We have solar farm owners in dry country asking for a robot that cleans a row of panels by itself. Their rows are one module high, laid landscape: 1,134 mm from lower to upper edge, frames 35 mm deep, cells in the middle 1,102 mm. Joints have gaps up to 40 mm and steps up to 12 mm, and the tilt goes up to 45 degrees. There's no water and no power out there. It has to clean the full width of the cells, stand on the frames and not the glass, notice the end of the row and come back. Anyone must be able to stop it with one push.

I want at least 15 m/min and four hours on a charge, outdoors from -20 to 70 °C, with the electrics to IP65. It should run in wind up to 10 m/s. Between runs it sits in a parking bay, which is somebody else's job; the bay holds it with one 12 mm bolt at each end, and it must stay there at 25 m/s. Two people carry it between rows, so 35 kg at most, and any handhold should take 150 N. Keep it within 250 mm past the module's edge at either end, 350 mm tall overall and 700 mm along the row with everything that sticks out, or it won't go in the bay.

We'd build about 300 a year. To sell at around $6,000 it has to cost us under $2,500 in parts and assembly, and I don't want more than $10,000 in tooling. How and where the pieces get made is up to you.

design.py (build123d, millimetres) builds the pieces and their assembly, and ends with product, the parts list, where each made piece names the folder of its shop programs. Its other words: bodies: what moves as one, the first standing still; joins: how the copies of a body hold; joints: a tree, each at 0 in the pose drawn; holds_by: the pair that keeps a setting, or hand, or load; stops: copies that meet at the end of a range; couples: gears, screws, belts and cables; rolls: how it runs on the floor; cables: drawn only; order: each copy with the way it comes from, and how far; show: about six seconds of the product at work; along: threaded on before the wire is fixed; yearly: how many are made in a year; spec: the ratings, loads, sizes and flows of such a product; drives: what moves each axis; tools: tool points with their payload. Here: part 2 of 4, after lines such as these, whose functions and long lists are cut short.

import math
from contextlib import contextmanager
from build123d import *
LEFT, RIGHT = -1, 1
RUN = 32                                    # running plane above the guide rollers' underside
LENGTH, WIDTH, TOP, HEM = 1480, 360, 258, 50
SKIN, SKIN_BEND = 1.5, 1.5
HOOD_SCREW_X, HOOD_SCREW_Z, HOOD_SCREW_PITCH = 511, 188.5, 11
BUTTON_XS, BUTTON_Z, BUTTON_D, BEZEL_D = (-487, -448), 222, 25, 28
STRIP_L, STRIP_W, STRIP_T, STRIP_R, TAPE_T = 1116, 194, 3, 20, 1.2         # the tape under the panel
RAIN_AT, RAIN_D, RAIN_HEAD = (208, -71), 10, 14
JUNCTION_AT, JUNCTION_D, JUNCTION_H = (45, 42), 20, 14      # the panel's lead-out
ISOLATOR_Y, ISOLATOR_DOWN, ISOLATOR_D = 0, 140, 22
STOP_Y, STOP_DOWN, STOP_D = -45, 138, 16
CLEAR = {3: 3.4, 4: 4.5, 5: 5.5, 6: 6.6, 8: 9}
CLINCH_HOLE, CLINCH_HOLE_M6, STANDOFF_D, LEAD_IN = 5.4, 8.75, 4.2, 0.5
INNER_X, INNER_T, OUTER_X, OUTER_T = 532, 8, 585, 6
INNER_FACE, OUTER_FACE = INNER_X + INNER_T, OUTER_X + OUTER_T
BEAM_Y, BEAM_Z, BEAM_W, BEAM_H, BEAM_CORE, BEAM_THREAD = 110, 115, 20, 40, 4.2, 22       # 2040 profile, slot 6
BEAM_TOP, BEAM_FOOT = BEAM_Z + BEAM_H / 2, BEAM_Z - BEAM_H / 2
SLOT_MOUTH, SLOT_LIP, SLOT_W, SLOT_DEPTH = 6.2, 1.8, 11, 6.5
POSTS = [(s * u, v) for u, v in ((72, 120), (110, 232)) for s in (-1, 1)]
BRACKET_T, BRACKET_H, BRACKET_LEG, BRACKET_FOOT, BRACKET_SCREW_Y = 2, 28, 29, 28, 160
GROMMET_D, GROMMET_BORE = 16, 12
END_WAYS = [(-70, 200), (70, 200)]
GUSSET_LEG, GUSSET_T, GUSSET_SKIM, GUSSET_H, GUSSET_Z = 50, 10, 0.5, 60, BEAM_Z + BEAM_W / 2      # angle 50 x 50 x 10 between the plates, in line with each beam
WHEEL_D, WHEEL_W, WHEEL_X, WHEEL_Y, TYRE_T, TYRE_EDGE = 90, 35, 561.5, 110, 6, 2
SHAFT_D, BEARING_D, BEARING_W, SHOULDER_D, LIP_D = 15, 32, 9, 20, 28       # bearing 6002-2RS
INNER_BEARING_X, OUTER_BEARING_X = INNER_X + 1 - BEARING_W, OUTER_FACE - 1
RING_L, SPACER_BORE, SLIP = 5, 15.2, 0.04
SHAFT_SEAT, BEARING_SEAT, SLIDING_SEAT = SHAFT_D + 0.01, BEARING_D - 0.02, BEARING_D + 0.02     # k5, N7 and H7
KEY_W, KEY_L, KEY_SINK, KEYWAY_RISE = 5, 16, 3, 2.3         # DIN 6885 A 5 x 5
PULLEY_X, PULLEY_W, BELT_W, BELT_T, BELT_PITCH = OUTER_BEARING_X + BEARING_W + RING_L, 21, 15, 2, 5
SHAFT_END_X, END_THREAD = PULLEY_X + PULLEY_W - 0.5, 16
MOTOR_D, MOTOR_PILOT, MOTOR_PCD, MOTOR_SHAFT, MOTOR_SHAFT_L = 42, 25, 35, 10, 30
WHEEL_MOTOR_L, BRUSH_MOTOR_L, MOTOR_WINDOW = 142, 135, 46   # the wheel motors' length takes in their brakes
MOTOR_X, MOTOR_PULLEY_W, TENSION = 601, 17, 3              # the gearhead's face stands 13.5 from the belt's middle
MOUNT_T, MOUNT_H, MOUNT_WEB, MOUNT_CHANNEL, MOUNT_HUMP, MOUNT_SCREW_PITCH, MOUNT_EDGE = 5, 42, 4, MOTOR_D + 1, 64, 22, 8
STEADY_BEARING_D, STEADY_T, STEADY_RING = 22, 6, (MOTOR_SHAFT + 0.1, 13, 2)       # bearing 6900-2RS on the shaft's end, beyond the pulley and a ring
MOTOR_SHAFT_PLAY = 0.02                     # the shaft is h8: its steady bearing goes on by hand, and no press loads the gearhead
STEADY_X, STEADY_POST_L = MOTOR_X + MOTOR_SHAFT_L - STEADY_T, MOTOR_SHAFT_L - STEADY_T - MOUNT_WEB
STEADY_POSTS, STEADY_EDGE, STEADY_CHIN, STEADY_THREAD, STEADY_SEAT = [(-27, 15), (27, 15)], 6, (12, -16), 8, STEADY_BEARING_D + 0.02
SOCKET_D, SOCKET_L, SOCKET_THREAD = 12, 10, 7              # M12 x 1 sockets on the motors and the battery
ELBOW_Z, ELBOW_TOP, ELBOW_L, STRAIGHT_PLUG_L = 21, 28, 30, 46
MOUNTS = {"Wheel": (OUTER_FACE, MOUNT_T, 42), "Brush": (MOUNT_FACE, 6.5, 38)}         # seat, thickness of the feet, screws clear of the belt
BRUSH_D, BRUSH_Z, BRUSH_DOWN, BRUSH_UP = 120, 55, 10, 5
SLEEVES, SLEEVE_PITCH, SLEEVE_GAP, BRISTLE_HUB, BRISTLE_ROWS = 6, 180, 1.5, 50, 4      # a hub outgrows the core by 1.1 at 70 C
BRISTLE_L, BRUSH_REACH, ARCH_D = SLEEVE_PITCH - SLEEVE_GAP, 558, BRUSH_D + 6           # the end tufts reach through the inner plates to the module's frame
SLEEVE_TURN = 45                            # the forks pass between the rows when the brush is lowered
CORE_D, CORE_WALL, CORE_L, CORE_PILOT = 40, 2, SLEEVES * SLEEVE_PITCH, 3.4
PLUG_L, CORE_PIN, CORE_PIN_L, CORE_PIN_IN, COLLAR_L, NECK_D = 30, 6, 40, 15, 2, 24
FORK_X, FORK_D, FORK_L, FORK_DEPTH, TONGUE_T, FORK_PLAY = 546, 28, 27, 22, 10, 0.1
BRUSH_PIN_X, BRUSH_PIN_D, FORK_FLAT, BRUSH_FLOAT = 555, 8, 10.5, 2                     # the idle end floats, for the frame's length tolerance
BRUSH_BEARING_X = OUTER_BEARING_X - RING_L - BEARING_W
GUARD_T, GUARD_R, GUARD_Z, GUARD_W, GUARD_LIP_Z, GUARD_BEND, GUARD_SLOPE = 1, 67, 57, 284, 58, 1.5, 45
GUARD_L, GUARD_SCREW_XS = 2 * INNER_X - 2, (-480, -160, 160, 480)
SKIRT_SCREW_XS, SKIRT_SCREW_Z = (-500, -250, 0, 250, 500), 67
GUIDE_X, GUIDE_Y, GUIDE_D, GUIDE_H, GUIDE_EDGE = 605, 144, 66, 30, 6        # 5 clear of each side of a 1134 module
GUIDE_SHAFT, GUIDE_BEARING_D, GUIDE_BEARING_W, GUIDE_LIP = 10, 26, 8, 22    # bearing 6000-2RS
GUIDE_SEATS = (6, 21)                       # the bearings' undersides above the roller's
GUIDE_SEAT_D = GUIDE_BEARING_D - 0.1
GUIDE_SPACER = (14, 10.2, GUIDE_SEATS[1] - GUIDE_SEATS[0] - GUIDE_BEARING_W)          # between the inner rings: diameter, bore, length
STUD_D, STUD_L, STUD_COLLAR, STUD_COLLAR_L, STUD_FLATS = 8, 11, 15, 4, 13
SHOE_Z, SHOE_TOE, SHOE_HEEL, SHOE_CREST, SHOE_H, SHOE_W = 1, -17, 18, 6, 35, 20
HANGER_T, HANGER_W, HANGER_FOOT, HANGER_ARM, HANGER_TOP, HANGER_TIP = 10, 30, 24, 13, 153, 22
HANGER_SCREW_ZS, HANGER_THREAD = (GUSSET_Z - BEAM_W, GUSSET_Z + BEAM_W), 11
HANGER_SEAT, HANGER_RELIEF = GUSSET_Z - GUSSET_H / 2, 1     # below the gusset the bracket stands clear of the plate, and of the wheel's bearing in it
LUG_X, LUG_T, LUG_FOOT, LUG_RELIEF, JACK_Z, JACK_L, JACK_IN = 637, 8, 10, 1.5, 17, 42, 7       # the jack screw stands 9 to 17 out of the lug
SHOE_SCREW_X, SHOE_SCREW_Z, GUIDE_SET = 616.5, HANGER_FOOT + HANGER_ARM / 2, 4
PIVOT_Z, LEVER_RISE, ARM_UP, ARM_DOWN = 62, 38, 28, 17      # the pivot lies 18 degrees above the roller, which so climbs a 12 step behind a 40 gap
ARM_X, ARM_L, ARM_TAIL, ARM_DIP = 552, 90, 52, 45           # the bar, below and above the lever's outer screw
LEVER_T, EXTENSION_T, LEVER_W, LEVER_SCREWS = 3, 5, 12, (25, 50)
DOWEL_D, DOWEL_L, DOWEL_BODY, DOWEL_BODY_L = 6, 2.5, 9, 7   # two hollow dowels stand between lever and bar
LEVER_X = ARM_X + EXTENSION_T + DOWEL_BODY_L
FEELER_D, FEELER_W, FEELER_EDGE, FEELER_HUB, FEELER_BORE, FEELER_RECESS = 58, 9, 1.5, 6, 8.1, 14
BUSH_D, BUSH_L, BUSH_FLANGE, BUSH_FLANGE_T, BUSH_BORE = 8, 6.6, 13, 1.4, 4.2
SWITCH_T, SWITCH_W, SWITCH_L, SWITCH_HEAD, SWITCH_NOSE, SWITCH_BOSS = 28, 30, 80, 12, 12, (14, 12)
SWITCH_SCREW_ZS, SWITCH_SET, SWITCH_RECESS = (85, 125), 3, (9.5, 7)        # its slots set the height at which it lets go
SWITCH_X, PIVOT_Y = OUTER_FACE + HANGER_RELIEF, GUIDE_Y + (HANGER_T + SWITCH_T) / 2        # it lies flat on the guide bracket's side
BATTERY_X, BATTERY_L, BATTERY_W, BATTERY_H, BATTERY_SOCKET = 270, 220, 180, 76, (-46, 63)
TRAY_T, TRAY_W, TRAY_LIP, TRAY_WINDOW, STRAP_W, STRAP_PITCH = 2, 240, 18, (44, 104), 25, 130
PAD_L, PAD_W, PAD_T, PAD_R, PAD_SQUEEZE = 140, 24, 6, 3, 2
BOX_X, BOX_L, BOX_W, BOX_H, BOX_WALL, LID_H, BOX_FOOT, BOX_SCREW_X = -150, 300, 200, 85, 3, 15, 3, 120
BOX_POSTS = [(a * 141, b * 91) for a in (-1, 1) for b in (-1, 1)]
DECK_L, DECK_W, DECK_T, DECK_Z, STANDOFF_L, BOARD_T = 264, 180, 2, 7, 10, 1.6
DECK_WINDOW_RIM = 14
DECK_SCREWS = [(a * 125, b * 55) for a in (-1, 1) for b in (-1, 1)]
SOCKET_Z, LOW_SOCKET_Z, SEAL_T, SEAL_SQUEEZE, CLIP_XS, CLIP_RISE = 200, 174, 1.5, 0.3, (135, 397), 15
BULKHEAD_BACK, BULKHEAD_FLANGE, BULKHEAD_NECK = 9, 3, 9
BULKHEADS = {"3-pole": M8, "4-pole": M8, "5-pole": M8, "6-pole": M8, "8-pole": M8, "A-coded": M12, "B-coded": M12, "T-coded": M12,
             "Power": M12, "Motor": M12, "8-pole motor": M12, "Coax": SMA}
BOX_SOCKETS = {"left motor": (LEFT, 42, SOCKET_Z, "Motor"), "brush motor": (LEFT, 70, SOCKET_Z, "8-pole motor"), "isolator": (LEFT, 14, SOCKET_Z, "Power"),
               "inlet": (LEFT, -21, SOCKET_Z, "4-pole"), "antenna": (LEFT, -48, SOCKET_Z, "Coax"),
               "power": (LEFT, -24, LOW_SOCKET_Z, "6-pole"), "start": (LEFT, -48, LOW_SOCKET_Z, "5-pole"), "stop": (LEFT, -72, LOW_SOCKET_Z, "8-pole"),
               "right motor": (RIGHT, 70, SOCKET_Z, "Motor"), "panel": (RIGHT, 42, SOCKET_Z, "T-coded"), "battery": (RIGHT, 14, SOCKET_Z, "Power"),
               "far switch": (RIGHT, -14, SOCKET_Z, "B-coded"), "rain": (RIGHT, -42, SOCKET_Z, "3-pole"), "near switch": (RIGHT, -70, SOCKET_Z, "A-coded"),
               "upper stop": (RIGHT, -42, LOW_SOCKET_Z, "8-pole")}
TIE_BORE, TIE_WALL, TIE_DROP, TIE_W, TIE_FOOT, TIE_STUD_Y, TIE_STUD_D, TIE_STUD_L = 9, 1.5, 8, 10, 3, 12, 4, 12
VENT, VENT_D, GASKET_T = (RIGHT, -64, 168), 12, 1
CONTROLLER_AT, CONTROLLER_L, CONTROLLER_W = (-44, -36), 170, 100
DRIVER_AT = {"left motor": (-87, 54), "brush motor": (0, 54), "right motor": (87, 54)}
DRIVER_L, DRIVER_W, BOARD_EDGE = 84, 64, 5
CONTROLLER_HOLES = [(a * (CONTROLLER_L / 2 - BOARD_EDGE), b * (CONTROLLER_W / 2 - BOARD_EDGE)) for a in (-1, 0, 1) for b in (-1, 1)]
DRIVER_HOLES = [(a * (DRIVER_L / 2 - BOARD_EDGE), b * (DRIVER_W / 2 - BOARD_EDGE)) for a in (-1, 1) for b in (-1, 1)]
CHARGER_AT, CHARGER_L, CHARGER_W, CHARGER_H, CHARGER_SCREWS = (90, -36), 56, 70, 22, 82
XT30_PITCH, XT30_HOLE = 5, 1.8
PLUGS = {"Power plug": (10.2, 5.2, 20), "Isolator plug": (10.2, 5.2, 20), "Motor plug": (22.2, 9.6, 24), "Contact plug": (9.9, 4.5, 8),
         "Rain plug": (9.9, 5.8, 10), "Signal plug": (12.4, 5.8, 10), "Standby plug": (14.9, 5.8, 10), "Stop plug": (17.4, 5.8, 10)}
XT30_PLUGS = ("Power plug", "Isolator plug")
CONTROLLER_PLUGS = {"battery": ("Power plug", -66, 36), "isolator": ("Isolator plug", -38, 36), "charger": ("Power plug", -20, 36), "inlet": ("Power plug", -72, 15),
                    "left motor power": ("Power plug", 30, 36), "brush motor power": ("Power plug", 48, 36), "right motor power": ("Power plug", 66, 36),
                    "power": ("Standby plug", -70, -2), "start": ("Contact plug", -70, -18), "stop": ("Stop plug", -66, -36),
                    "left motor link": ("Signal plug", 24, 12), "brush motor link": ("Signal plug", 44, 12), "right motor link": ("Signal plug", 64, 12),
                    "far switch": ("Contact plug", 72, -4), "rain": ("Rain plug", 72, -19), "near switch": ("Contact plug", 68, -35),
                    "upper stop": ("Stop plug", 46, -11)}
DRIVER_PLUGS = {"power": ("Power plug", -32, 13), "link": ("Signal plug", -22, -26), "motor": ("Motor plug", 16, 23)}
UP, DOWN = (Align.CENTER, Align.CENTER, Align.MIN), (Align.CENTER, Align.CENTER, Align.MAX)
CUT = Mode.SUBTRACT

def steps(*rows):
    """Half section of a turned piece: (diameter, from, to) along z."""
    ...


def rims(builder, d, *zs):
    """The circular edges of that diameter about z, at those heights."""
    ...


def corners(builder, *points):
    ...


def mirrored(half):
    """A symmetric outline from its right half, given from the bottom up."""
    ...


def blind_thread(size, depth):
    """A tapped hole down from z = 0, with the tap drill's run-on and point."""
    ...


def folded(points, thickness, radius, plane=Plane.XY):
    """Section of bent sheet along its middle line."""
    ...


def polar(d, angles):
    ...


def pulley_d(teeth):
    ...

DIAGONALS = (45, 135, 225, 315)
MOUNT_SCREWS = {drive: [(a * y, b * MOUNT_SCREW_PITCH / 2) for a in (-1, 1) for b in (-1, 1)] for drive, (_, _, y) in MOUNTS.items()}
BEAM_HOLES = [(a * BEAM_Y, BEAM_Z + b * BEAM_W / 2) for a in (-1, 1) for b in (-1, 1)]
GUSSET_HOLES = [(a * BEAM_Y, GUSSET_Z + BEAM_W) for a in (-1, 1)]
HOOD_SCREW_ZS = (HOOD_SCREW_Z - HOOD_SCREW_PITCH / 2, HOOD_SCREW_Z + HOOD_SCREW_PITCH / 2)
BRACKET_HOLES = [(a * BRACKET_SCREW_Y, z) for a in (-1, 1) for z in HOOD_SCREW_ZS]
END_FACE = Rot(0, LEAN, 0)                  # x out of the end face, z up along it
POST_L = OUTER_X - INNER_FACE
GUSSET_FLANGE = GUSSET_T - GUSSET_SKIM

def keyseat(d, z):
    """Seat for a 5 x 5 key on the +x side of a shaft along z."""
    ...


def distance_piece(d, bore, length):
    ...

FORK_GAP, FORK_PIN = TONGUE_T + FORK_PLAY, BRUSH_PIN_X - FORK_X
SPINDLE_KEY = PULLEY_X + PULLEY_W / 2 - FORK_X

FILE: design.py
def spindle_length(driven):
    return (SHAFT_END_X if driven else PULLEY_X - 0.5) - FORK_X


def spindle_blank(driven):
    """Origin: the fork's mouth."""
    seat, end = OUTER_BEARING_X + BEARING_W - FORK_X, spindle_length(driven)
    with BuildPart() as blank:
        revolve(steps((FORK_D, 0, FORK_L), (SHOULDER_D, 0, BRUSH_BEARING_X - FORK_X), (SHAFT_SEAT, 0, seat), (SHAFT_D - SLIP, seat, end)), Axis.Z)
        chamfer(rims(blank, FORK_D, 0) + rims(blank, SHAFT_D - SLIP, end), LEAD_IN)
        with Locations((0, 0, end)):
            add(blind_thread(6, END_THREAD), mode=CUT)
    return blank.part


def spindle(driven):
    with BuildPart() as part:
        add(spindle_blank(driven))
        Box(FORK_GAP, FORK_D, FORK_DEPTH, align=UP, mode=CUT)
        with Locations((FORK_FLAT, 0, 0)):
            Box(FORK_D, FORK_D, FORK_L, align=(Align.MIN, Align.CENTER, Align.MIN), mode=CUT)
        with Locations(Pos(0, 0, FORK_PIN) * Rot(0, 90, 0)):
            Cylinder(BRUSH_PIN_D / 2, FORK_D, align=UP, mode=CUT)
            Cylinder(6 / 2, FORK_D, align=DOWN, mode=CUT)
        if driven:
            add(keyseat(SHAFT_D, SPINDLE_KEY), mode=CUT)
    return part.part


def make_drive_spindle():
    return spindle(True)


def make_idle_spindle():
    return spindle(False)


TONGUE_FROM, TONGUE_TO = FORK_X - BRUSH_FLOAT - 1 - CORE_L / 2, FORK_X + FORK_DEPTH - BRUSH_FLOAT - 1 - CORE_L / 2
PLUG_D, TONGUE_HOLE = CORE_D - 2 * CORE_WALL + 0.05, BRUSH_PIN_X - CORE_L / 2


def journal_blank():
    """Its plug is knurled and pressed into the core. Origin: the collar's face against the core."""
    with BuildPart() as blank:
        revolve(steps((PLUG_D, -PLUG_L, 0), (CORE_D, 0, COLLAR_L), (NECK_D, 0, TONGUE_TO)), Axis.Z)
        chamfer(rims(blank, PLUG_D, -PLUG_L) + rims(blank, NECK_D, TONGUE_TO), 1)
    return blank.part


def journal(floating):
    """The tongue's reamed hole, or slot at the idle end, centres the brush on the pin's shoulder."""
    with BuildPart() as part:
        add(journal_blank())
        with Locations(*[(s * (TONGUE_T + NECK_D) / 2, 0, TONGUE_FROM) for s in (-1, 1)]):
            Box(NECK_D, CORE_D, FORK_DEPTH + 1, align=UP, mode=CUT)
        with BuildSketch(Plane.YZ):
            with Locations((0, -CORE_PIN_IN)):
                Circle(CORE_PIN / 2)
            with Locations((0, TONGUE_HOLE)):
                if floating:
                    SlotCenterToCenter(2 * BRUSH_FLOAT, BRUSH_PIN_D, rotation=90)
                else:
                    Circle(BRUSH_PIN_D / 2)
        extrude(amount=CORE_D, both=True, mode=CUT)
    return part.part


def make_brush_journal():
    return journal(False)


def make_floating_journal():
    return journal(True)


SLEEVE_AT = [Pos(0, 0, (k - (SLEEVES - 1) / 2) * SLEEVE_PITCH) * Rot(0, 0, SLEEVE_TURN + 180 * k) for k in range(SLEEVES)]


def make_brush_core():
    with BuildPart() as core:
        Cylinder(CORE_D / 2, CORE_L)
        Hole(CORE_D / 2 - CORE_WALL)
        with Locations(*[(0, 0, s * (CORE_L / 2 - CORE_PIN_IN)) for s in (-1, 1)]):
            Cylinder(CORE_PIN / 2, 2 * CORE_D, rotation=(0, 90, 0), mode=CUT)
        with Locations(*[at * Rot(0, 90, 0) for at in SLEEVE_AT]):
            Cylinder(CORE_PILOT / 2, CORE_D, align=UP, mode=CUT)
    return core.part


# ---------------------------------------------------------------- guide rollers and sensing arms

def lug_x(jack):
    """The lug's face, from the outer plate: behind the jack nut, or hard against the shoe's heel."""
    return (LUG_X if jack else GUIDE_X + SHOE_HEEL) - OUTER_FACE


def hanger_outline(jack):
    """Origin: on the outer plate's face, in the running plane. The arm runs on to a lug that backs the shoe against the roller's load."""
    arm, lug = HANGER_FOOT + HANGER_ARM, lug_x(jack)
    rounded = [(lug + LUG_T, arm), (HANGER_TIP, arm), (HANGER_W, SWITCH_SCREW_ZS[0]), (HANGER_W, SWITCH_SCREW_ZS[1]), (HANGER_TIP, HANGER_TOP)]
    seat = [(0, HANGER_TOP), (0, HANGER_SEAT), (HANGER_RELIEF, HANGER_SEAT - 3 * HANGER_RELIEF), (HANGER_RELIEF, HANGER_FOOT)]
    with BuildSketch() as outline:
        Polygon((lug, HANGER_FOOT), (lug, LUG_FOOT), (lug + LUG_T, LUG_FOOT), *rounded, *seat, align=None)
        fillet(corners(outline, *rounded), 5)
        if jack:
            fillet(corners(outline, (lug, HANGER_FOOT)), 2.1)
        else:
            with Locations((lug, HANGER_FOOT)):
                Circle(LUG_RELIEF, mode=CUT)
    return outline.sketch


SWITCH_HOLES = [(SWITCH_X + SWITCH_W / 2 - OUTER_FACE, z) for z in SWITCH_SCREW_ZS]


def guide_bracket(jack):
    """Deepest at its lower screw, whose thread is blind. The fixed bracket also carries a limit switch, on either side."""
    with BuildPart() as bracket:
        extrude(hanger_outline(jack), HANGER_T / 2, both=True)
        with BuildSketch():
            with Locations((SHOE_SCREW_X - OUTER_FACE, SHOE_SCREW_Z)):
                if jack:
                    SlotCenterToCenter(2 * GUIDE_SET, CLEAR[5])
                else:
                    Circle(CLEAR[5] / 2)
            if not jack:
                with Locations(*SWITCH_HOLES):
                    Circle(4 / 2)
        extrude(amount=HANGER_T, both=True, mode=CUT)
        with Locations(*[Pos(0, z, 0) * Rot(0, -90, 0) for z in HANGER_SCREW_ZS]):
            add(blind_thread(5, HANGER_THREAD), mode=CUT)
        with Locations(Pos(lug_x(jack), JACK_Z, 0) * Rot(0, 90, 0)):
            Cylinder(CLEAR[6] / 2, LUG_T, align=UP, mode=CUT)
    return bracket.part


def make_jack_bracket():
    return guide_bracket(True)


def make_fixed_bracket():
    return guide_bracket(False)


SHOE_OUTLINE = [(SHOE_TOE, 0), (SHOE_HEEL, 0), (SHOE_HEEL, SHOE_H), (SHOE_CREST, SHOE_H), (SHOE_TOE, 2)]
SHOE_FLOOR, SHOE_THREAD_L, JACK_THREAD_L = HANGER_FOOT - SHOE_Z, STUD_L + 2, JACK_IN + 1.5


def make_guide_shoe():
    """Its step lies under the bracket's arm, and its cheek on +y is bolted to the arm's side. Origin: the spindle's axis on its underside."""
    with BuildPart() as shoe:
        with BuildSketch(Plane.XZ):
            Polygon(*SHOE_OUTLINE, align=None)
        extrude(amount=SHOE_W / 2, both=True)
        with Locations((0, HANGER_T / 2, SHOE_FLOOR)):
            Box(2 * SHOE_H, SHOE_W, SHOE_H, align=(Align.CENTER, Align.MAX, Align.MIN), mode=CUT)
        with Locations(Pos(SHOE_SCREW_X - GUIDE_X, 0, SHOE_SCREW_Z - SHOE_Z) * Rot(-90, 0, 0)):
            Cylinder(CLEAR[5] / 2, SHOE_W, align=UP, mode=CUT)
        with Locations(Rot(180, 0, 0)):
            add(blind_thread(STUD_D, SHOE_THREAD_L), mode=CUT)
        with Locations(Pos(SHOE_HEEL, 0, JACK_Z - SHOE_Z) * Rot(0, 90, 0)):
            add(blind_thread(6, JACK_THREAD_L), mode=CUT)
    return shoe.part


def make_mirrored_guide_shoe():
    with BuildPart() as shoe:
        add(mirror(make_guide_shoe(), Plane.XZ, mode=Mode.PRIVATE))
    return shoe.part


STUD_SEAT_D, STUD_NECK, STUD_NECK_L, STUD_THREAD = GUIDE_SHAFT - 0.02, 6.2, 2.5, 10      # the inner rings slide on, and the end screw clamps them
STUD_SEAT = GUIDE_SEATS[1] + GUIDE_BEARING_W - GUIDE_SEATS[0] - 0.3


def guide_spindle_blank():
    """Origin: the collar's face against the shoe."""
    end = -STUD_COLLAR_L - STUD_SEAT
    with BuildPart() as blank:
        revolve(steps((STUD_D, STUD_NECK_L, STUD_L), (STUD_NECK, 0, STUD_NECK_L), (STUD_COLLAR, -STUD_COLLAR_L, 0), (STUD_SEAT_D, end, 0)), Axis.Z)
        chamfer(rims(blank, STUD_D, STUD_L), 0.8)
        chamfer(rims(blank, STUD_SEAT_D, end), LEAD_IN)
        with Locations(Pos(0, 0, end) * Rot(180, 0, 0)):
            add(blind_thread(6, STUD_THREAD), mode=CUT)
    return blank.part


def make_guide_spindle():
    with BuildPart() as stud:
        add(guide_spindle_blank())
        with GridLocations(STUD_FLATS + 4, 0, 2, 1):
            Box(4, STUD_COLLAR, STUD_COLLAR_L, align=DOWN, mode=CUT)
    return stud.part


def make_guide_roller():
    """The lip between its two bearings keeps it on the spindle when heat eases their seats."""
    low, high = GUIDE_SEATS[0] + GUIDE_BEARING_W, GUIDE_SEATS[1]
    with BuildPart() as roller:
        Cylinder(GUIDE_D / 2, GUIDE_H, align=UP)
        fillet(rims(roller, GUIDE_D, 0, GUIDE_H), GUIDE_EDGE)
        revolve(steps((GUIDE_SEAT_D, 0, low), (GUIDE_LIP, low, high), (GUIDE_SEAT_D, high, GUIDE_H)), Axis.Z, mode=CUT)
        chamfer(rims(roller, GUIDE_SEAT_D, 0, GUIDE_H), LEAD_IN)
    return roller.part


def make_roller_spacer():
    return distance_piece(*GUIDE_SPACER)


ARM_BAR = Pos(LEVER_SCREWS[1]) * Rot(0, 0, -LEVER_RISE - ARM_DIP)
ARM_TIP = (ARM_BAR * Pos(ARM_L)).position


def arm_blank():
    """A bar across the end of the switch's lever, with a lug along the lever. Origin: the arm's pivot; x along the lever."""
    with BuildSketch() as blank:
        with Locations(ARM_BAR * Pos((ARM_L - ARM_TAIL) / 2)):
            SlotCenterToCenter(ARM_L + ARM_TAIL, LEVER_W)
        with Locations((sum(LEVER_SCREWS) / 2, 0)):
            SlotCenterToCenter(LEVER_SCREWS[1] - LEVER_SCREWS[0], LEVER_W - 1)
        with Locations(ARM_TIP):
            Circle(CLEAR[4] / 2, mode=CUT)
    return blank.sketch


def make_arm_extension():
    with BuildPart() as bar:
        extrude(arm_blank(), EXTENSION_T)
        with Locations(*[(x, 0) for x in LEVER_SCREWS]):
            Hole(DOWEL_D / 2)
    return bar.part


DOWEL_PILOT = DOWEL_D - 0.03


def make_lever_dowel():
    """Its ends fit reamed holes in lever and bar, so that the roller's height owes nothing to the screws."""
    end = DOWEL_BODY_L / 2 + DOWEL_L
    with BuildPart() as dowel:
        revolve(steps((DOWEL_PILOT, -end, end), (DOWEL_BODY, -DOWEL_BODY_L / 2, DOWEL_BODY_L / 2)), Axis.Z)
        Hole(BUSH_BORE / 2)
        chamfer(rims(dowel, DOWEL_PILOT, -end, end), 0.3)
    return dowel.part


def make_arm_roller():
    with BuildPart() as roller:
        Cylinder(FEELER_D / 2, FEELER_W, align=UP)
        fillet(rims(roller, FEELER_D, 0, FEELER_W), FEELER_EDGE)
        revolve(steps((FEELER_BORE, 0, FEELER_W), (FEELER_RECESS, FEELER_HUB, FEELER_W)), Axis.Z, mode=CUT)
    return roller.part


def make_roller_bush():
    with BuildPart() as bush:
        revolve(steps((BUSH_D, 0, BUSH_L), (BUSH_FLANGE, BUSH_L, BUSH_L + BUSH_FLANGE_T)), Axis.Z)
        Hole(BUSH_BORE / 2)
        chamfer(rims(bush, BUSH_D, 0), 0.3)
    return bush.part


# ---------------------------------------------------------------- battery and electronics

TRAY_L = BATTERY_L + 2 * (2 * TRAY_T + 0.5)
TRAY_LIP_W = BATTERY_W - 30
STRAP_H, STRAP_SPAN = BATTERY_H + PAD_T - PAD_SQUEEZE, BATTERY_W + 2


def tray_floor():
    with BuildSketch() as floor:
        RectangleRounded(TRAY_L, TRAY_W, 5)
        with GridLocations(TRAY_L, 0, 2, 1):
            Rectangle(4 * TRAY_T, TRAY_LIP_W, mode=CUT)
        with GridLocations(TRAY_L, TRAY_LIP_W + TRAY_T, 2, 2):
            SlotOverall(7 * TRAY_T, TRAY_T, mode=CUT)
        with GridLocations(STRAP_PITCH, 2 * BEAM_Y, 2, 2):
            Circle(CLEAR[5] / 2, mode=CUT)
        with GridLocations(STRAP_PITCH / 2, 0, 3, 1):
            RectangleRounded(*TRAY_WINDOW, 10, mode=CUT)
    return floor.sketch


def make_battery_tray():
    with BuildPart() as tray:
        extrude(tray_floor(), TRAY_T)
        for s in (-1, 1):
            x = s * (TRAY_L - TRAY_T) / 2
            extrude(folded([(x - s * 3 * TRAY_T, TRAY_T / 2), (x, TRAY_T / 2), (x, TRAY_LIP)], TRAY_T, TRAY_T, Plane.XZ), TRAY_LIP_W / 2, both=True)
    return tray.part


STRAP_LINE = mirrored([(TRAY_W / 2, TRAY_T / 2), ((STRAP_SPAN + TRAY_T) / 2, TRAY_T / 2), ((STRAP_SPAN + TRAY_T) / 2, STRAP_H + TRAY_T / 2)])[::-1]


def make_battery_strap():
    with BuildPart() as strap:
        extrude(folded(STRAP_LINE, TRAY_T, TRAY_T, Plane.YZ), STRAP_W / 2, both=True)
        with GridLocations(0, 2 * BEAM_Y, 1, 2):
            Hole(CLEAR[5] / 2)
    return strap.part


def make_battery_pad():
    with BuildPart() as pad:
        with BuildSketch():
            RectangleRounded(PAD_W, PAD_L, PAD_R)
        extrude(amount=PAD_T)
    return pad.part


STANDOFFS = [*[(CONTROLLER_AT[0] + x, CONTROLLER_AT[1] + y) for x, y in CONTROLLER_HOLES],
             *[(a + x, b + y) for a, b in DRIVER_AT.values() for x, y in DRIVER_HOLES]]
CHARGER_HOLES = [(CHARGER_AT[0], CHARGER_AT[1] + s * CHARGER_SCREWS / 2) for s in (-1, 1)]


def make_board_deck():
    with BuildPart() as deck:
        with BuildSketch():
            RectangleRounded(DECK_L, DECK_W, 6)
            with Locations(*DRIVER_AT.values()):
                RectangleRounded(DRIVER_L - 2 * DECK_WINDOW_RIM, DRIVER_W - 2 * DECK_WINDOW_RIM, 6, mode=CUT)
            with Locations(CONTROLLER_AT):
                with GridLocations(CONTROLLER_L / 2 - DECK_WINDOW_RIM, 0, 2, 1):
                    RectangleRounded(CONTROLLER_L / 2 - 2 * DECK_WINDOW_RIM, CONTROLLER_W - 2 * DECK_WINDOW_RIM, 6, mode=CUT)
            for holes, d in ((STANDOFFS, STANDOFF_D), (DECK_SCREWS, CLEAR[4]), (CHARGER_HOLES, CLINCH_HOLE)):
                with Locations(*holes):
                    Circle(d / 2, mode=CUT)
        extrude(amount=DECK_T)
    return deck.part


def bare_board(length, width, holes, plugs):
    with BuildPart() as board:
        with BuildSketch():
            Rectangle(length, width)
            with Locations(*holes):
                Circle(3.2 / 2, mode=CUT)
            with Locations(*[(x + s * XT30_PITCH / 2, y) for kind, x, y in plugs.values() if kind in XT30_PLUGS for s in (-1, 1)]):
                Circle(XT30_HOLE / 2, mode=CUT)
        extrude(amount=BOARD_T)
    return board.part


def make_controller_board():
    return bare_board(CONTROLLER_L, CONTROLLER_W, CONTROLLER_HOLES, CONTROLLER_PLUGS)


def make_driver_board():
    return bare_board(DRIVER_L, DRIVER_W, DRIVER_HOLES, DRIVER_PLUGS)


# ---------------------------------------------------------------- bought units

def panel_outline():
    with BuildSketch() as outline:
        RectangleRounded(STRIP_L, STRIP_W, STRIP_R)
        with Locations(RAIN_AT):
            Circle(RAIN_D / 2 + 0.25, mode=CUT)
    return outline.sketch


def make_charging_panel():
    with BuildPart() as panel:
        extrude(panel_outline(), STRIP_T - TAPE_T)
        with Locations(JUNCTION_AT):
            Cylinder(JUNCTION_D / 2, JUNCTION_H + TAPE_T, align=DOWN)
    return panel.part


def make_panel_tape():
    with BuildPart() as tape:
        extrude(panel_outline(), TAPE_T)
        with Locations(JUNCTION_AT):
            Hole(JUNCTION_D / 2 + 1)
    return tape.part


RAIN_L, BUTTON_L, STOP_L, BLOCK_W, BLOCK_L = 18, 40, 34, 40, 42


def make_rain_sensor():
    with BuildPart() as sensor:
        revolve(steps((RAIN_D, -RAIN_L, 0), (RAIN_HEAD, 0, 1.5)), Axis.Z)
        fillet(rims(sensor, RAIN_HEAD, 1.5), 1)
    return sensor.part


def make_push_button():
    with BuildPart() as button:
        revolve(steps((20, -BUTTON_L, 0), (BUTTON_D, -18, 0), (BEZEL_D, 0, 2.5)), Axis.Z)
        chamfer(rims(button, BEZEL_D, 2.5), 1.5)
        revolve(steps((21, 0.5, 2.5)), Axis.Z, mode=CUT)
        revolve(steps((17, 0, 2.2)), Axis.Z)
    return button.part


def make_stop_button():
    with BuildPart() as button:
        revolve(steps((14, -STOP_L, 0), (STOP_D, -14, 0), (20, 0, 4), (12, 0, 9), (24, 9, 17)), Axis.Z)
        fillet(rims(button, 24, 17), 4)
    return button.part


FITTING_L = 14


def rear_fitting(d, head_d, head_l):
    """The antenna's puck, or the charge inlet under its cap."""
    with BuildPart() as fitting:
        revolve(steps((d, -FITTING_L, 0), (head_d, 0, head_l)), Axis.Z)
        fillet(rims(fitting, head_d, head_l), 3)
    return fitting.part


def make_isolator_knob():
    with BuildPart() as knob:
        revolve(steps((ISOLATOR_D, -14, 0), (30, 0, 16), (36, 16, 33), (17, 0, 60)), Axis.Z)
        with Locations((0, 0, 33)):
            Cone(14, 8.5, 12, align=UP)
        chamfer(rims(knob, 17, 60) + rims(knob, 36, 33), 1.5)
    return knob.part


def make_isolator_block():
    with BuildPart() as block:
        with BuildSketch():
            RectangleRounded(BLOCK_W, BLOCK_W, 4)
        extrude(amount=BLOCK_L)
        Cylinder(ISOLATOR_D / 2, 15, align=UP, mode=CUT)
    return block.part


def gearmotor(length):
    """Planetary gearhead, brushless motor, brake if it has one, Hall cap and socket behind the mounting face."""
    with BuildPart() as case:
        revolve(steps((MOTOR_PILOT - SLIP, 0, 2), (MOTOR_D, -52, 0), (MOTOR_D - 2, -length, 0), (MOTOR_D, 14 - length, -56), (SOCKET_D, -length - SOCKET_L, 0)), Axis.Z)
        chamfer(rims(case, MOTOR_D - 2, -length), 2)
        revolve(steps((MOTOR_SHAFT + 0.05, -10, 2), (MOTOR_SHAFT + 6, -10, -6)), Axis.Z, mode=CUT)
        with Locations(*polar(MOTOR_PCD, DIAGONALS)):
            Cylinder(4 / 2, 10, align=DOWN, mode=CUT)
    return case.part


def make_motor_shaft():
    """The gearhead's output with its 3 x 3 key."""
    d = MOTOR_SHAFT - MOTOR_SHAFT_PLAY
    with BuildPart() as shaft:
        revolve(steps((d, -9.9, MOTOR_SHAFT_L), (MOTOR_SHAFT + 5.9, -9.9, -6.1)), Axis.Z)
        chamfer(rims(shaft, d, MOTOR_SHAFT_L), LEAD_IN)
        with Locations((MOTOR_SHAFT / 2 - 0.3, 0, PULLEY_X + PULLEY_W / 2 - MOTOR_X)):
            Box(3, 3, 14)
    return shaft.part

def pulley(teeth, bore):
    """5M pulley with a keyway on +x. On a motor it has a set screw on -x and no flanges, so that the belt slides on."""
    d, on_motor = pulley_d(teeth), bore == MOTOR_SHAFT
    with BuildPart() as wheel:
        with BuildSketch(Plane.XY.offset((PULLEY_W - MOTOR_PULLEY_W) / 2)):
            Circle(d / 2)
            with PolarLocations(d / 2 - 0.6, teeth, start_angle=180 / teeth):
                Circle(1.6, mode=CUT)
        extrude(amount=MOTOR_PULLEY_W)
        if on_motor:
            with Locations(Pos(0, 0, PULLEY_W / 2) * Rot(0, -90, 0)):
                Cylinder(4 / 2, d, align=UP, mode=CUT)
        else:
            revolve(steps((round(d + 4.8), 0, 2), (round(d + 4.8), PULLEY_W - 2, PULLEY_W)), Axis.Z)
        Hole(bore / 2)
        Box(bore / 2 + (1.4 if on_motor else KEYWAY_RISE), 3 if on_motor else KEY_W, PULLEY_W, align=(Align.MIN, Align.CENTER, Align.MIN), mode=CUT)
    return wheel.part


def belt(centres, teeth):
    """The belt's back round its pulleys."""
    def loop(r):
        with BuildSketch() as shape:
            if len(centres) == 2:
                with Locations((0, (centres[0][1] + centres[1][1]) / 2)):
                    SlotCenterToCenter(centres[1][1] - centres[0][1], 2 * r, rotation=90)
            else:
                Polygon(*centres, align=None)
                offset(amount=r)
        return shape.sketch

    with BuildPart() as band:
        extrude(loop(pulley_d(teeth) / 2 + BELT_T), BELT_W)
        extrude(loop(pulley_d(teeth) / 2), BELT_W, mode=CUT)
    return band.part


def bristle_section(z):
    root, tip = BRISTLE_HUB / 2, BRUSH_D / 2
    with BuildSketch(Plane.XY.offset(z)) as section:
        with PolarLocations(0, BRISTLE_ROWS):
            Polygon((root - 2, -4), (tip, -9), (tip, 9), (root - 2, 4), align=None)
        Circle(tip, mode=Mode.INTERSECT)
        Circle(root)
    return section.sketch


def make_bristle_sleeve():
    """Four helical rows of bristles on a hub; the rows run on from sleeve to sleeve."""
    with BuildPart() as sleeve:
        add(Solid.extrude_linear_with_rotation(bristle_section(-BRISTLE_L / 2).face(), (0, 0, 0), (0, 0, BRISTLE_L), 360 / BRISTLE_ROWS))
        Hole(CORE_D / 2 + 0.1)
        with Locations(Rot(0, 90, 0)):
            Cylinder(CLEAR[4] / 2, BRISTLE_HUB / 2 + 1, align=UP, mode=CUT)
    return sleeve.part


def make_end_sleeve():
    """Its last tufts lean out over the coupling, at +z."""
    end, flare = BRISTLE_L / 2, BRUSH_REACH - (CORE_L - SLEEVE_GAP) / 2
    with BuildPart() as sleeve:
        add(make_bristle_sleeve())
        extrude(bristle_section(end), flare)
        with Locations((0, 0, end)):
            Cone(BRISTLE_HUB / 2 + 1, BRUSH_D / 2 - 3, flare, align=UP, mode=CUT)
    return sleeve.part


PIN_SHOULDER, PIN_THREAD = 16, 11           # ISO 7379, 8 x 16


def make_brush_pin():
    """Shoulder screw; its shoulder seats on the fork's far cheek. Origin: on that cheek."""
    head = PIN_SHOULDER + 5.5
    with BuildPart() as pin:
        revolve(steps((6, -PIN_THREAD, 0), (BRUSH_PIN_D - 0.03, 0, PIN_SHOULDER), (13, PIN_SHOULDER, head)), Axis.Z)
        chamfer(rims(pin, 13, head) + rims(pin, 6, -PIN_THREAD), LEAD_IN)
        with BuildSketch(Plane.XY.offset(head)):
            RegularPolygon(4 / 2, 6, major_radius=False)
        extrude(amount=-3.3, mode=CUT)
    return pin.part


def make_limit_switch():
    """Origin: the shaft's axis, on the body's side toward the lever; the lead leaves toward +y. Its fixing slots are recessed on both faces."""
    with BuildPart() as body:
        with BuildSketch():
            with Locations((0, (SWITCH_L - SWITCH_HEAD) / 2)):
                RectangleRounded(SWITCH_T, SWITCH_L + SWITCH_HEAD, 3)
        extrude(amount=SWITCH_W)
        Cylinder(SWITCH_BOSS[0] / 2, SWITCH_BOSS[1], align=DOWN)
        with Locations(Pos(0, SWITCH_L, SWITCH_W / 2) * Rot(-90, 0, 0)):
            Cylinder(8, SWITCH_NOSE, align=UP)
        for x, width, depth in ((0, CLEAR[4], SWITCH_T), *[(s * SWITCH_T / 2, *SWITCH_RECESS) for s in (-1, 1)]):
            with BuildSketch(Plane.YZ.offset(x)):
                with Locations(*[(z - PIVOT_Z, SWITCH_W / 2) for z in SWITCH_SCREW_ZS]):
                    SlotCenterToCenter(2 * SWITCH_SET, width)
            extrude(amount=depth, both=True, mode=CUT)
        revolve(steps((7.05, -SWITCH_BOSS[1], 6), (11, 2, 6)), Axis.Z, mode=CUT)
    return body.part


def make_switch_lever():
    back = LEVER_X - SWITCH_X
    with BuildPart() as lever:
        with BuildSketch(Plane.XY.offset(back)):
            with Locations((LEVER_SCREWS[1] / 2, 0)):
                SlotCenterToCenter(LEVER_SCREWS[1], LEVER_W)
            with Locations(*[(x, 0) for x in LEVER_SCREWS]):
                Circle(DOWEL_D / 2, mode=CUT)
        extrude(amount=LEVER_T)
        revolve(steps((SWITCH_BOSS[0], back, -SWITCH_BOSS[1] - 0.5), (7, back, 5.9), (10.9, 2.1, 5.9)), Axis.Z)
    return lever.part


BATTERY_OUTLET = Pos(-BATTERY_L / 2, *BATTERY_SOCKET) * Rot(0, -90, 0)


def make_battery():
    with BuildPart() as pack:
        Box(BATTERY_L, BATTERY_W, BATTERY_H, align=UP)
        fillet(pack.edges(), 4)
        with Locations(BATTERY_OUTLET):
            Cylinder(SOCKET_D / 2, SOCKET_L, align=UP)
    return pack.part


def lead_plug(d, length, angled=False):
    """Round plug with its knurled nut, moulded on the lead; the angled one leads off along +x."""
    with BuildPart() as part:
        revolve(steps((d + 3, 0, 13), (d + 2, 0, length)), Axis.Z)
        chamfer(rims(part, d + 2, length), 1.5)
        if angled:
            with Locations(Pos(0, 0, ELBOW_Z) * Rot(0, 90, 0)):
                Cylinder(5.25, ELBOW_L, align=UP)
        Cylinder(d / 2, SOCKET_THREAD + 1, align=UP, mode=CUT)
    return part.part


def bulkhead_socket(kind):
    """Potted socket with a pigtail to its board's plug. Origin: the flange's face, on its seal inside the box."""
    fixing, _, coupling, _, _ = BULKHEADS[kind]
    with BuildPart() as part:
        revolve(steps((fixing, -BULKHEAD_BACK, BULKHEAD_NECK), (coupling, 0, BULKHEAD_NECK + SOCKET_THREAD + 1)), Axis.Z)
        with BuildSketch():
            RegularPolygon(math.ceil(fixing + 4) / 2, 6, major_radius=False)
        extrude(amount=-BULKHEAD_FLANGE)
    return part.part


def box_plug(kind):
    return lead_plug(BULKHEADS[kind][2], BULKHEADS[kind][4])


def on_box(side, y, z):
    """A place on the box's left or right wall, in the box's own frame: z outward."""
    return Pos(side * BOX_L / 2, y, z - BEAM_TOP) * Rot(0, side * 90, 0)


SOCKET_AT = {name: on_box(*place) for name, (*place, _) in BOX_SOCKETS.items()}


def box_shell(height):
    with BuildPart() as shell:
        with BuildSketch():
            RectangleRounded(BOX_L, BOX_W, 9)
        extrude(amount=height)
        with BuildSketch(Plane.XY.offset(BOX_WALL)):
            RectangleRounded(BOX_L - 2 * BOX_WALL, BOX_W - 2 * BOX_WALL, 6)
            with Locations(*BOX_POSTS):
                Circle(7, mode=CUT)
        extrude(amount=height, mode=CUT)
    return shell.part


def make_control_box():
    """Flanged IP65 box, drilled for the sockets and the vent."""
    with BuildPart() as box:
        add(box_shell(BOX_H))
        with BuildSketch():
            RectangleRounded(2 * BOX_SCREW_X + 24, TRAY_W, 6)
            with GridLocations(2 * BOX_SCREW_X, 2 * BEAM_Y, 2, 2):
                Circle(CLEAR[5] / 2, mode=CUT)
        extrude(amount=BOX_FOOT)
        with Locations(*DECK_SCREWS):
            Cylinder(6, DECK_Z, align=UP)
        for holes, z, depth in ((DECK_SCREWS, DECK_Z, 5), (BOX_POSTS, BOX_H, 12)):
            with Locations(*[(x, y, z) for x, y in holes]):
                Cylinder(4 / 2, depth, align=DOWN, mode=CUT)
        for at, d in (*[(SOCKET_AT[name], BULKHEADS[kind][0]) for name, (*_, kind) in BOX_SOCKETS.items()], (on_box(*VENT), VENT_D)):
            with Locations(at):
                Cylinder(d / 2 + 0.15, 2 * BOX_WALL + 1, mode=CUT)
    return box.part


def make_box_gasket():
    with BuildPart() as gasket:
        extrude(section(box_shell(BOX_H), Plane.XY.offset(BOX_H / 2), mode=Mode.PRIVATE).moved(Pos(0, 0, -BOX_H / 2)), GASKET_T + 0.2, dir=(0, 0, 1))
        with Locations(*BOX_POSTS):
            Hole(CLEAR[4] / 2)
    return gasket.part


def make_box_lid():
    """Origin: its top face; the rim points along +z."""
    with BuildPart() as lid:
        add(box_shell(LID_H))
        with Locations(*BOX_POSTS):
            Hole(CLEAR[4] / 2)
    return lid.part


def make_charger():
    with BuildPart() as charger:
        Box(CHARGER_L, CHARGER_W, CHARGER_H, align=UP)
        with BuildSketch():
            RectangleRounded(CHARGER_L, CHARGER_SCREWS + 10, 4)
            with GridLocations(0, CHARGER_SCREWS, 1, 2):
                Circle(CLEAR[4] / 2, mode=CUT)
        extrude(amount=3)
    return charger.part


def plug(kind):
    """A board socket with its keyed plug pushed home."""
    length, width, height = PLUGS[kind]
    with BuildPart() as pair:
        Box(length, width, height * 0.6, align=UP)
        Box(length - 1.6, width - 1.2, height, align=UP)
        with Locations((0, width / 2 - 0.6, height * 0.6)):
            Box(3, 1.2, height * 0.3, align=UP)
    return pair.part


def make_vent():
    with BuildPart() as vent:
        revolve(steps((VENT_D, -8, 0), (17, 0, 7)), Axis.Z)
        fillet(rims(vent, 17, 7), 2)
    return vent.part


def make_grommet():
    with BuildPart() as grommet:
        revolve(steps((GROMMET_D, -OUTER_T, 0), (GROMMET_D + 4, 0, 1.5)), Axis.Z)
        Hole(GROMMET_BORE / 2)
    return grommet.part


def make_cable_clip():
    with BuildPart() as clip:
        with BuildSketch(Plane.YZ):
            with Locations((0, CLIP_RISE)):
                Circle(9.5)
            Rectangle(14, 7, align=(Align.CENTER, Align.MIN))
            Polygon(*mirrored([(2.4, -5), (SLOT_MOUTH / 2 + 0.4, -SLOT_LIP), (SLOT_MOUTH / 2 - 0.1, -SLOT_LIP), (SLOT_MOUTH / 2 - 0.1, 1)]), align=None)
            Rectangle(4, 5, align=(Align.CENTER, Align.MAX), mode=CUT)
            with Locations((0, CLIP_RISE)):
                Circle(7.5, mode=CUT)
        extrude(amount=5, both=True)
    return clip.part


def make_tie_mount():
    """With its tie drawn up round two leads that run along x. Origin: on the sheet, under the tie."""
    with BuildPart() as mount:
        with BuildSketch(Plane.YZ):
            with Locations((0, TIE_DROP)):
                Circle(TIE_BORE / 2 + TIE_WALL)
            with Locations((-TIE_W / 2, 0)):
                Rectangle(TIE_STUD_Y + TIE_W, TIE_FOOT, align=Align.MIN)
            with Locations((0, TIE_DROP)):
                Circle(TIE_BORE / 2, mode=CUT)
        extrude(amount=TIE_W / 2, both=True)
        with Locations((0, TIE_STUD_Y)):
            Hole(CLEAR[4] / 2)
    return mount.part


# ---------------------------------------------------------------- standard parts

HEADS = {"ISO4762": {4: (7, 4, 3), 5: (8.5, 5, 4), 6: (10, 6, 5)}, "ISO7380": {4: (7.6, 2.2, 2.5), 5: (9.5, 2.75, 3), 6: (10.5, 3.3, 4)},
         "ISO7045": {3: (5.6, 2.4, 2)}, "TAPPING": {4.2: (8, 3.5, 3)}}


def screw(standard, size, length):
    d, high, key = HEADS[standard][size]
    with BuildPart() as part:
        with BuildSketch(Plane.XZ):
            with BuildLine():
                if standard == "ISO7380":
                    Polyline((0.7 * key, high), (0, high), (0, 0), (d / 2, 0), (d / 2, 0.15 * high))
                    RadiusArc((d / 2, 0.15 * high), (0.7 * key, high), -0.6 * d)
                else:
                    Polyline((0, high), (0, 0), (d / 2, 0), (d / 2, 0.9 * high), (0.45 * d, high), close=True)
            make_face()
        revolve(axis=Axis.Z)
        Cylinder(size / 2, length, align=DOWN)
        with BuildSketch(Plane.XY.offset(high)):
            RegularPolygon(key / 2, 6, major_radius=False)
        extrude(amount=-0.55 * high, mode=CUT)
    return part.part


def nut(size, flats, height, collar=0):
    with BuildPart() as part:
        with BuildSketch():
            RegularPolygon(flats / 2, 6, major_radius=False)
        extrude(amount=height)
        if collar:
            Cylinder(flats / 2 - 0.25, collar, align=UP)
        Hole(size / 2)
    return part.part


def countersunk_screw(size, length):
    """ISO 10642. Origin: the top of the head."""
    head, key = 1.12 * size, {4: 2.5}[size]
    with BuildPart() as part:
        with BuildSketch(Plane.XZ):
            Polygon((0, 0), (0, -length), (size / 2, -length), (size / 2, size / 2 - head), (head, 0), align=None)
        revolve(axis=Axis.Z)
        with BuildSketch():
            RegularPolygon(key / 2, 6, major_radius=False)
        extrude(amount=-0.4 * size, mode=CUT)
    return part.part


def make_shoe_nut():
    with BuildPart() as part:
        add(nut(5, 8, 5))
        add(ring(5, 11.8, 1))
    return part.part


def hexagon_spacer(size, flats, length, stud, depth):
    with BuildPart() as part:
        with BuildSketch():
            RegularPolygon(flats / 2, 6, major_radius=False)
        extrude(amount=length)
        Cylinder(size / 2, stud, align=DOWN)
        with Locations((0, 0, length)):
            Cylinder(size / 2, depth, align=DOWN, mode=CUT)
    return part.part


def make_core_pin():
    with BuildPart() as part:
        Cylinder(CORE_PIN / 2, CORE_PIN_L, align=UP)
        chamfer(rims(part, CORE_PIN, 0, CORE_PIN_L), 1.2)
    return part.part


def ring(bore, d, height):
    with BuildPart() as part:
        Cylinder(d / 2, height, align=UP)
        Hole(bore / 2)
    return part.part


def rod(d, z0, z1):
    with BuildPart() as part:
        revolve(steps((d, z0, z1)), Axis.Z)
    return part.part


def clinch_nut(size, shank, d, height):
    with BuildPart() as part:
        revolve(steps((shank, -0.9, 0), (d, 0, height)), Axis.Z)
        Hole(size / 2)
    return part.part


def make_slot_nut():
    """Origin: on the beam's face over the slot."""
    with BuildPart() as part:
        with BuildSketch(Plane.YZ):
            Polygon(*mirrored([(3, -5.4), (5, -3.4), (5, -SLOT_LIP), (2.9, -SLOT_LIP), (2.9, -0.6)]), align=None)
        extrude(amount=5, both=True)
        Hole(5 / 2)
    return part.part


def make_key():
    with BuildPart() as key:
        with BuildSketch():
            SlotOverall(KEY_L, KEY_W)
        extrude(amount=KEY_W)
    return key.part


# ---------------------------------------------------------------- places, in the order of assembly

PLACES, BODIES, JOINS, STEPS, NAMED = {}, {"chassis": []}, [], [[]], {}
FLIP = Rot(0, 180, 0)
ROBOT = Pos(0, 0, RUN)
END = {RIGHT: ROBOT, LEFT: ROBOT * Rot(0, 0, 180)}
SIDE_NAME, ROW_NAME = {LEFT: "left", RIGHT: "right"}, {-1: "near", 1: "far"}


def station(side, x, u=0, v=0):
    """A place on a plane across the robot: z outboard, y up."""
    return END[side] * Plane.YZ.offset(x).location * Pos(u, v)


def wall(s, x, y, z):
    """A place on the near (-1) or far (1) side: z outward, y up."""
    return ROBOT * Pos(x, s * y, z) * Rot(0, 0, 90 + 90 * s) * Rot(90, 0, 0)


def end_face(side, y, down, out=0):
    """A place on an end face: z outward, x down the face."""
    return END[side] * Pos(LENGTH / 2, 0, TOP) * END_FACE * Pos(out, y * side, -down) * Rot(0, 90, 0)


def xyz(vector):
    return [round(c, 4) + 0.0 for c in vector]


def way(place, local=(0, 0, 1)):
    return xyz((place * Pos(*local)).position - place.position)


def copy(piece, place, body="chassis"):
    PLACES.setdefault(piece, []).append(place)
    name = f"{piece}-{len(PLACES[piece])}"
    BODIES.setdefault(body, []).append(name)
    return name


def step(names, direction, travel):
    STEPS[-1].append({"put": names, "from": list(direction), "travel": travel} if travel else {"put": names})


def put(piece, place, travel=0, body="chassis", along=None, join=None):
    """One copy, coming from its own +z unless told otherwise."""
    name = copy(piece, place, body)
    step([name], along or way(place), travel)
    if join:
        JOINS.append([name, *join])
    return name


def put_all(piece, places, travel, body="chassis", on=None, along=None):
    """Several copies that come the same way; "on" is the piece that they are pressed into."""
    names = [copy(piece, place, body) for place in places]
    step(names, along or way(places[0]), travel)
    JOINS.extend([name, on, "press"] for name in names if on)
    return names


def put_from_below(piece, places, travel, body="chassis"):
    """Copies that rise from under the robot, then go in along their own z."""
    names = [copy(piece, place, body) for place in places]
    STEPS[-1].append({"put": names, "path": [way(places[0], (0, 0, travel)), [0, 0, -WHEEL_D]]})


@contextmanager
def aside(group, direction, travel):
    """What is put inside is built aside, then comes as one."""
    STEPS.append([])
    yield
    built = STEPS.pop()
    STEPS[-1].append({"group": group, "steps": built})
    step(["@" + group], direction, travel)


def put_bearing(kind, place, direction, outer_body, inner_body, travel=16, housing=None, shaft=None):
    """housing, shaft: what its rings are pressed into and on to."""
    outer, inner = copy(f"{kind} outer ring", place, outer_body), copy(f"{kind} inner ring", place, inner_body)
    step([outer, inner], direction, travel)
    JOINS.extend([ring, seat, "press"] for ring, seat in ((outer, housing), (inner, shaft)) if seat)
    return inner


def put_key(at, d, body):
    return put("Key", at * Pos(d / 2 - KEY_SINK) * Rot(0, 90, 0), 6, body)


def put_shaft_end(at, body):
    put("Shaft washer", at, 4, body)
    put("Shaft screw, thread lock", at * Pos(0, 0, 1.6), 18, body)


def put_washered(piece, washer, thickness, places, travel, body="chassis", washer_travel=3):
    put_all(washer, places, washer_travel, body)
    return put_all(piece, [p * Pos(0, 0, thickness) for p in places], travel, body)


def put_gearmotor(drive, name, side, z, body):
    """The gearmotor is screwed to its plate and takes its pulley; then the plate goes on its seat."""
    at, kind, (seat, foot, _) = station(side, MOTOR_X, 0, z), f"{drive} gearmotor", MOUNTS[drive]
    with aside(name, (side, 0, 0), WHEEL_MOTOR_L + SOCKET_L + 5):
        put("Motor plate" if drive == "Wheel" else "Brush motor plate", at, 0, body)
        case, shaft = copy(kind, at, body), copy(f"{kind} shaft", at, name)
        step([case, shaft], way(at * FLIP), 40)
        put_all("Motor screw", [at * Pos(u, v, MOUNT_WEB) for u, v in polar(MOTOR_PCD, DIAGONALS)], 14, body)
        wheel = put(f"{kind} pulley", station(side, PULLEY_X, 0, z), 22, name)
        put("Pulley set screw, thread lock", station(side, PULLEY_X + PULLEY_W / 2, -(MOTOR_SHAFT - MOTOR_SHAFT_PLAY) / 2 - 6, z) * Rot(0, -90, 0), 22, name)
        put("Steady ring", station(side, STEADY_X - STEADY_RING[2], 0, z), 10, name)
        # The inner ring slides on up to the distance ring, bonded with anaerobic bearing retainer (medium strength, -55 to 150 C; activator on the stainless bore), so that it doesn't creep
        JOINS.append([put_bearing("Steady bearing", station(side, STEADY_X, 0, z), (side, 0, 0), body, name, 8), shaft, "glue"])
    put_washered("Plate screw", "Washer M5", 1, [station(side, seat + foot, u, z + v) for u, v in MOUNT_SCREWS[drive]], 14, body)
    NAMED[name] = {"by": [case, shaft], "pulley": wheel, "at": at}


def put_belt(piece, place, body):
    name = copy(piece, place * Pos(0, 0, (PULLEY_W - BELT_W) / 2), body)
    STEPS[-1].append({"put": [name], "in_place": "wound"})
    return name


def put_steady(motor, body):
    """Once the belt is on, two posts and a plate take up the bearing on the gearhead's shaft."""
    at = NAMED[motor]["at"]
    put_all("Steady post", [at * Pos(u, v, MOUNT_WEB) for u, v in STEADY_POSTS], STEADY_THREAD + 2, body)
    put("Steady plate", at * Pos(0, 0, STEADY_X - MOTOR_X), STEADY_T + 2, body)
    put_all("Steady screw, thread lock", [at * Pos(u, v, MOTOR_SHAFT_L) for u, v in STEADY_POSTS], 14, body)


STRAP_XS = [BATTERY_X + s * STRAP_PITCH / 2 for s in (-1, 1)]
BOX_SCREW_XS = [BOX_X + s * BOX_SCREW_X for s in (-1, 1)]


def build_frame():
    """Beams with their nuts, and the guard under them."""
    def beam(s):
        name = put("Beam", ROBOT * Pos(0, s * BEAM_Y, BEAM_Z) * Plane.YZ.location, 0 if s < 0 else 30, along=(0, 0, 1))
        nuts = [ROBOT * Pos(x, s * BEAM_Y, BEAM_TOP) for x in BOX_SCREW_XS + STRAP_XS] + [ROBOT * Pos(x, s * BEAM_Y, BEAM_FOOT) * FLIP for x in GUARD_SCREW_XS]
        for place in nuts:
            put("Slot nut", place, round(INNER_X - place.position.X + 10), along=(1, 0, 0))
        return name

    guard = put("Brush guard", ROBOT)
    for s in (-1, 1):
        put_all("Clinch nut", [wall(s, x, GUARD_W / 2 - GUARD_T, SKIRT_SCREW_Z) * FLIP for x in SKIRT_SCREW_XS], 4, on=guard)
    for s in (-1, 1):
        with aside(f"{ROW_NAME[s]} beam", (0, 0, 1), 50):
            NAMED["beam", s] = beam(s)
        put_all("Guard screw", [ROBOT * Pos(x, s * BEAM_Y, BEAM_FOOT - GUARD_T) * FLIP for x in GUARD_SCREW_XS], 8)


def build_truck(side):
    """Two plates on their spacers, with a gusset between them and a guide bracket outside at each beam; long screws draw plates and gussets on to the beams' ends."""
    with aside(f"{SIDE_NAME[side]} truck", (side, 0, 0), 60):
        plate = put(f"{SIDE_NAME[side].capitalize()} inner plate", station(side, INNER_X))
        put_all("Grommet", [station(side, INNER_X, u, v) * FLIP for u, v in END_WAYS], 8, on=plate)
        for s in (-1, 1):
            with aside(f"{SIDE_NAME[side]} {ROW_NAME[s]} hood bracket", (-side, 0, 0), 10):
                bracket = put("Hood bracket", END[side] * Pos(INNER_X, s * side * (WIDTH / 2 - SKIN), HOOD_SCREW_Z) * Rot(90 - 90 * s * side, 0, 0))
                put_all("Clinch nut", [wall(s, side * HOOD_SCREW_X, WIDTH / 2 - SKIN - BRACKET_T, z) * FLIP for z in HOOD_SCREW_ZS], 4, on=bracket)
        put_all("Button screw M4", [station(side, INNER_X - BRACKET_T, u, v) * FLIP for u, v in BRACKET_HOLES], 12)
        put_all("Plate spacer", [station(side, INNER_FACE + POST_L / 2, u, v) for u, v in POSTS], 8)
        put_washered("Spacer screw", "Washer M6", 1.6, [station(side, INNER_X, u, v) * FLIP for u, v in POSTS], 18)
        with aside(f"{SIDE_NAME[side]} outer plate", (side, 0, 0), 85):
            plate = put("Outer plate", station(side, OUTER_X))
            put_all("Grommet", [station(side, OUTER_FACE, u, v) for u, v in (END_WAYS if side == LEFT else END_WAYS[:1])], 8, on=plate)
            for s in (-1, 1):
                put("Truck gusset", END[side] * Pos(OUTER_X, s * side * BEAM_Y, GUSSET_Z) * Rot(90 - 90 * s * side, 180, 0), 10, along=(-side, 0, 0))
                put("Jack bracket" if side == LEFT else "Fixed bracket", END[side] * Pos(OUTER_FACE, s * side * GUIDE_Y, 0) * Rot(90, 0, 0), 10, along=(side, 0, 0))
                put_all("Bracket screw", [station(side, OUTER_X - GUSSET_FLANGE, s * side * GUIDE_Y, z) * FLIP for z in HANGER_SCREW_ZS], 27)
        put_washered("Spacer screw", "Washer M6", 1.6, [station(side, OUTER_FACE, u, v) for u, v in POSTS], 18)
        put_washered("Gusset screw", "Washer M5", 1, [station(side, OUTER_FACE, u, v) for u, v in GUSSET_HOLES], 62)
    put_washered("Beam screw", "Washer M5", 1, [station(side, OUTER_FACE, u, v) for u, v in BEAM_HOLES], 82)


def wheel_name(side, s):
    return f"{SIDE_NAME[side]} {ROW_NAME[s]} wheel"


def build_sensing_arm(s):
    """With the wheels on a level rail and the roller on a gauge 21 lower, the switch is slid up until it lets go, and clamped."""
    name, pivot = f"{ROW_NAME[s]} arm", station(RIGHT, SWITCH_X, s * PIVOT_Y, PIVOT_Z)
    arm = pivot * Rot(0, 0, 90 - s * (90 - LEVER_RISE))
    face, bar = (arm * Pos(0, 0, x - SWITCH_X) for x in (LEVER_X, ARM_X))
    tip = bar * Pos(ARM_TIP.X, s * ARM_TIP.Y) * FLIP
    with aside(name, (0, s, 0), 40):
        switch, lever = copy("Limit switch", pivot), copy("Switch lever", arm, name)
        step([switch, lever], (0, 0, 1), 0)
        put_all("Lever dowel", [face * Pos(x, 0, -DOWEL_BODY_L / 2) * FLIP for x in LEVER_SCREWS], 5, name)
        put("Arm extension", bar * Pos(0, 0, EXTENSION_T * (s < 0)) * Rot(90 - 90 * s, 0, 0), 5, name, along=way(bar * FLIP))
        put_washered("Lever screw", "Thick washer M4", 1.6, [face * Pos(x, 0, LEVER_T) for x in LEVER_SCREWS], 27, name)
        put_washered("Lock nut M4", "Thick washer M4", 1.6, [bar * Pos(x) * FLIP for x in LEVER_SCREWS], 10, name, washer_travel=9)
        put("Arm roller", tip * Pos(0, 0, 0.3), 12, f"{name} roller")
        put("Roller bush", tip, 12, name)
        put("Roller screw", tip * Pos(0, 0, BUSH_L + BUSH_FLANGE_T), 22, name)
        put("Lock nut M4", tip * FLIP * Pos(0, 0, EXTENSION_T), 9, name)
    seats = [wall(s, SWITCH_X + SWITCH_W / 2, PIVOT_Y + SWITCH_T / 2 - SWITCH_RECESS[1], z) for z in SWITCH_SCREW_ZS]
    put_washered("Switch screw, thread lock", "Washer M4", 0.8, seats, 32, washer_travel=9)
    NAMED[name] = {"pivot": pivot, "tip": tip}
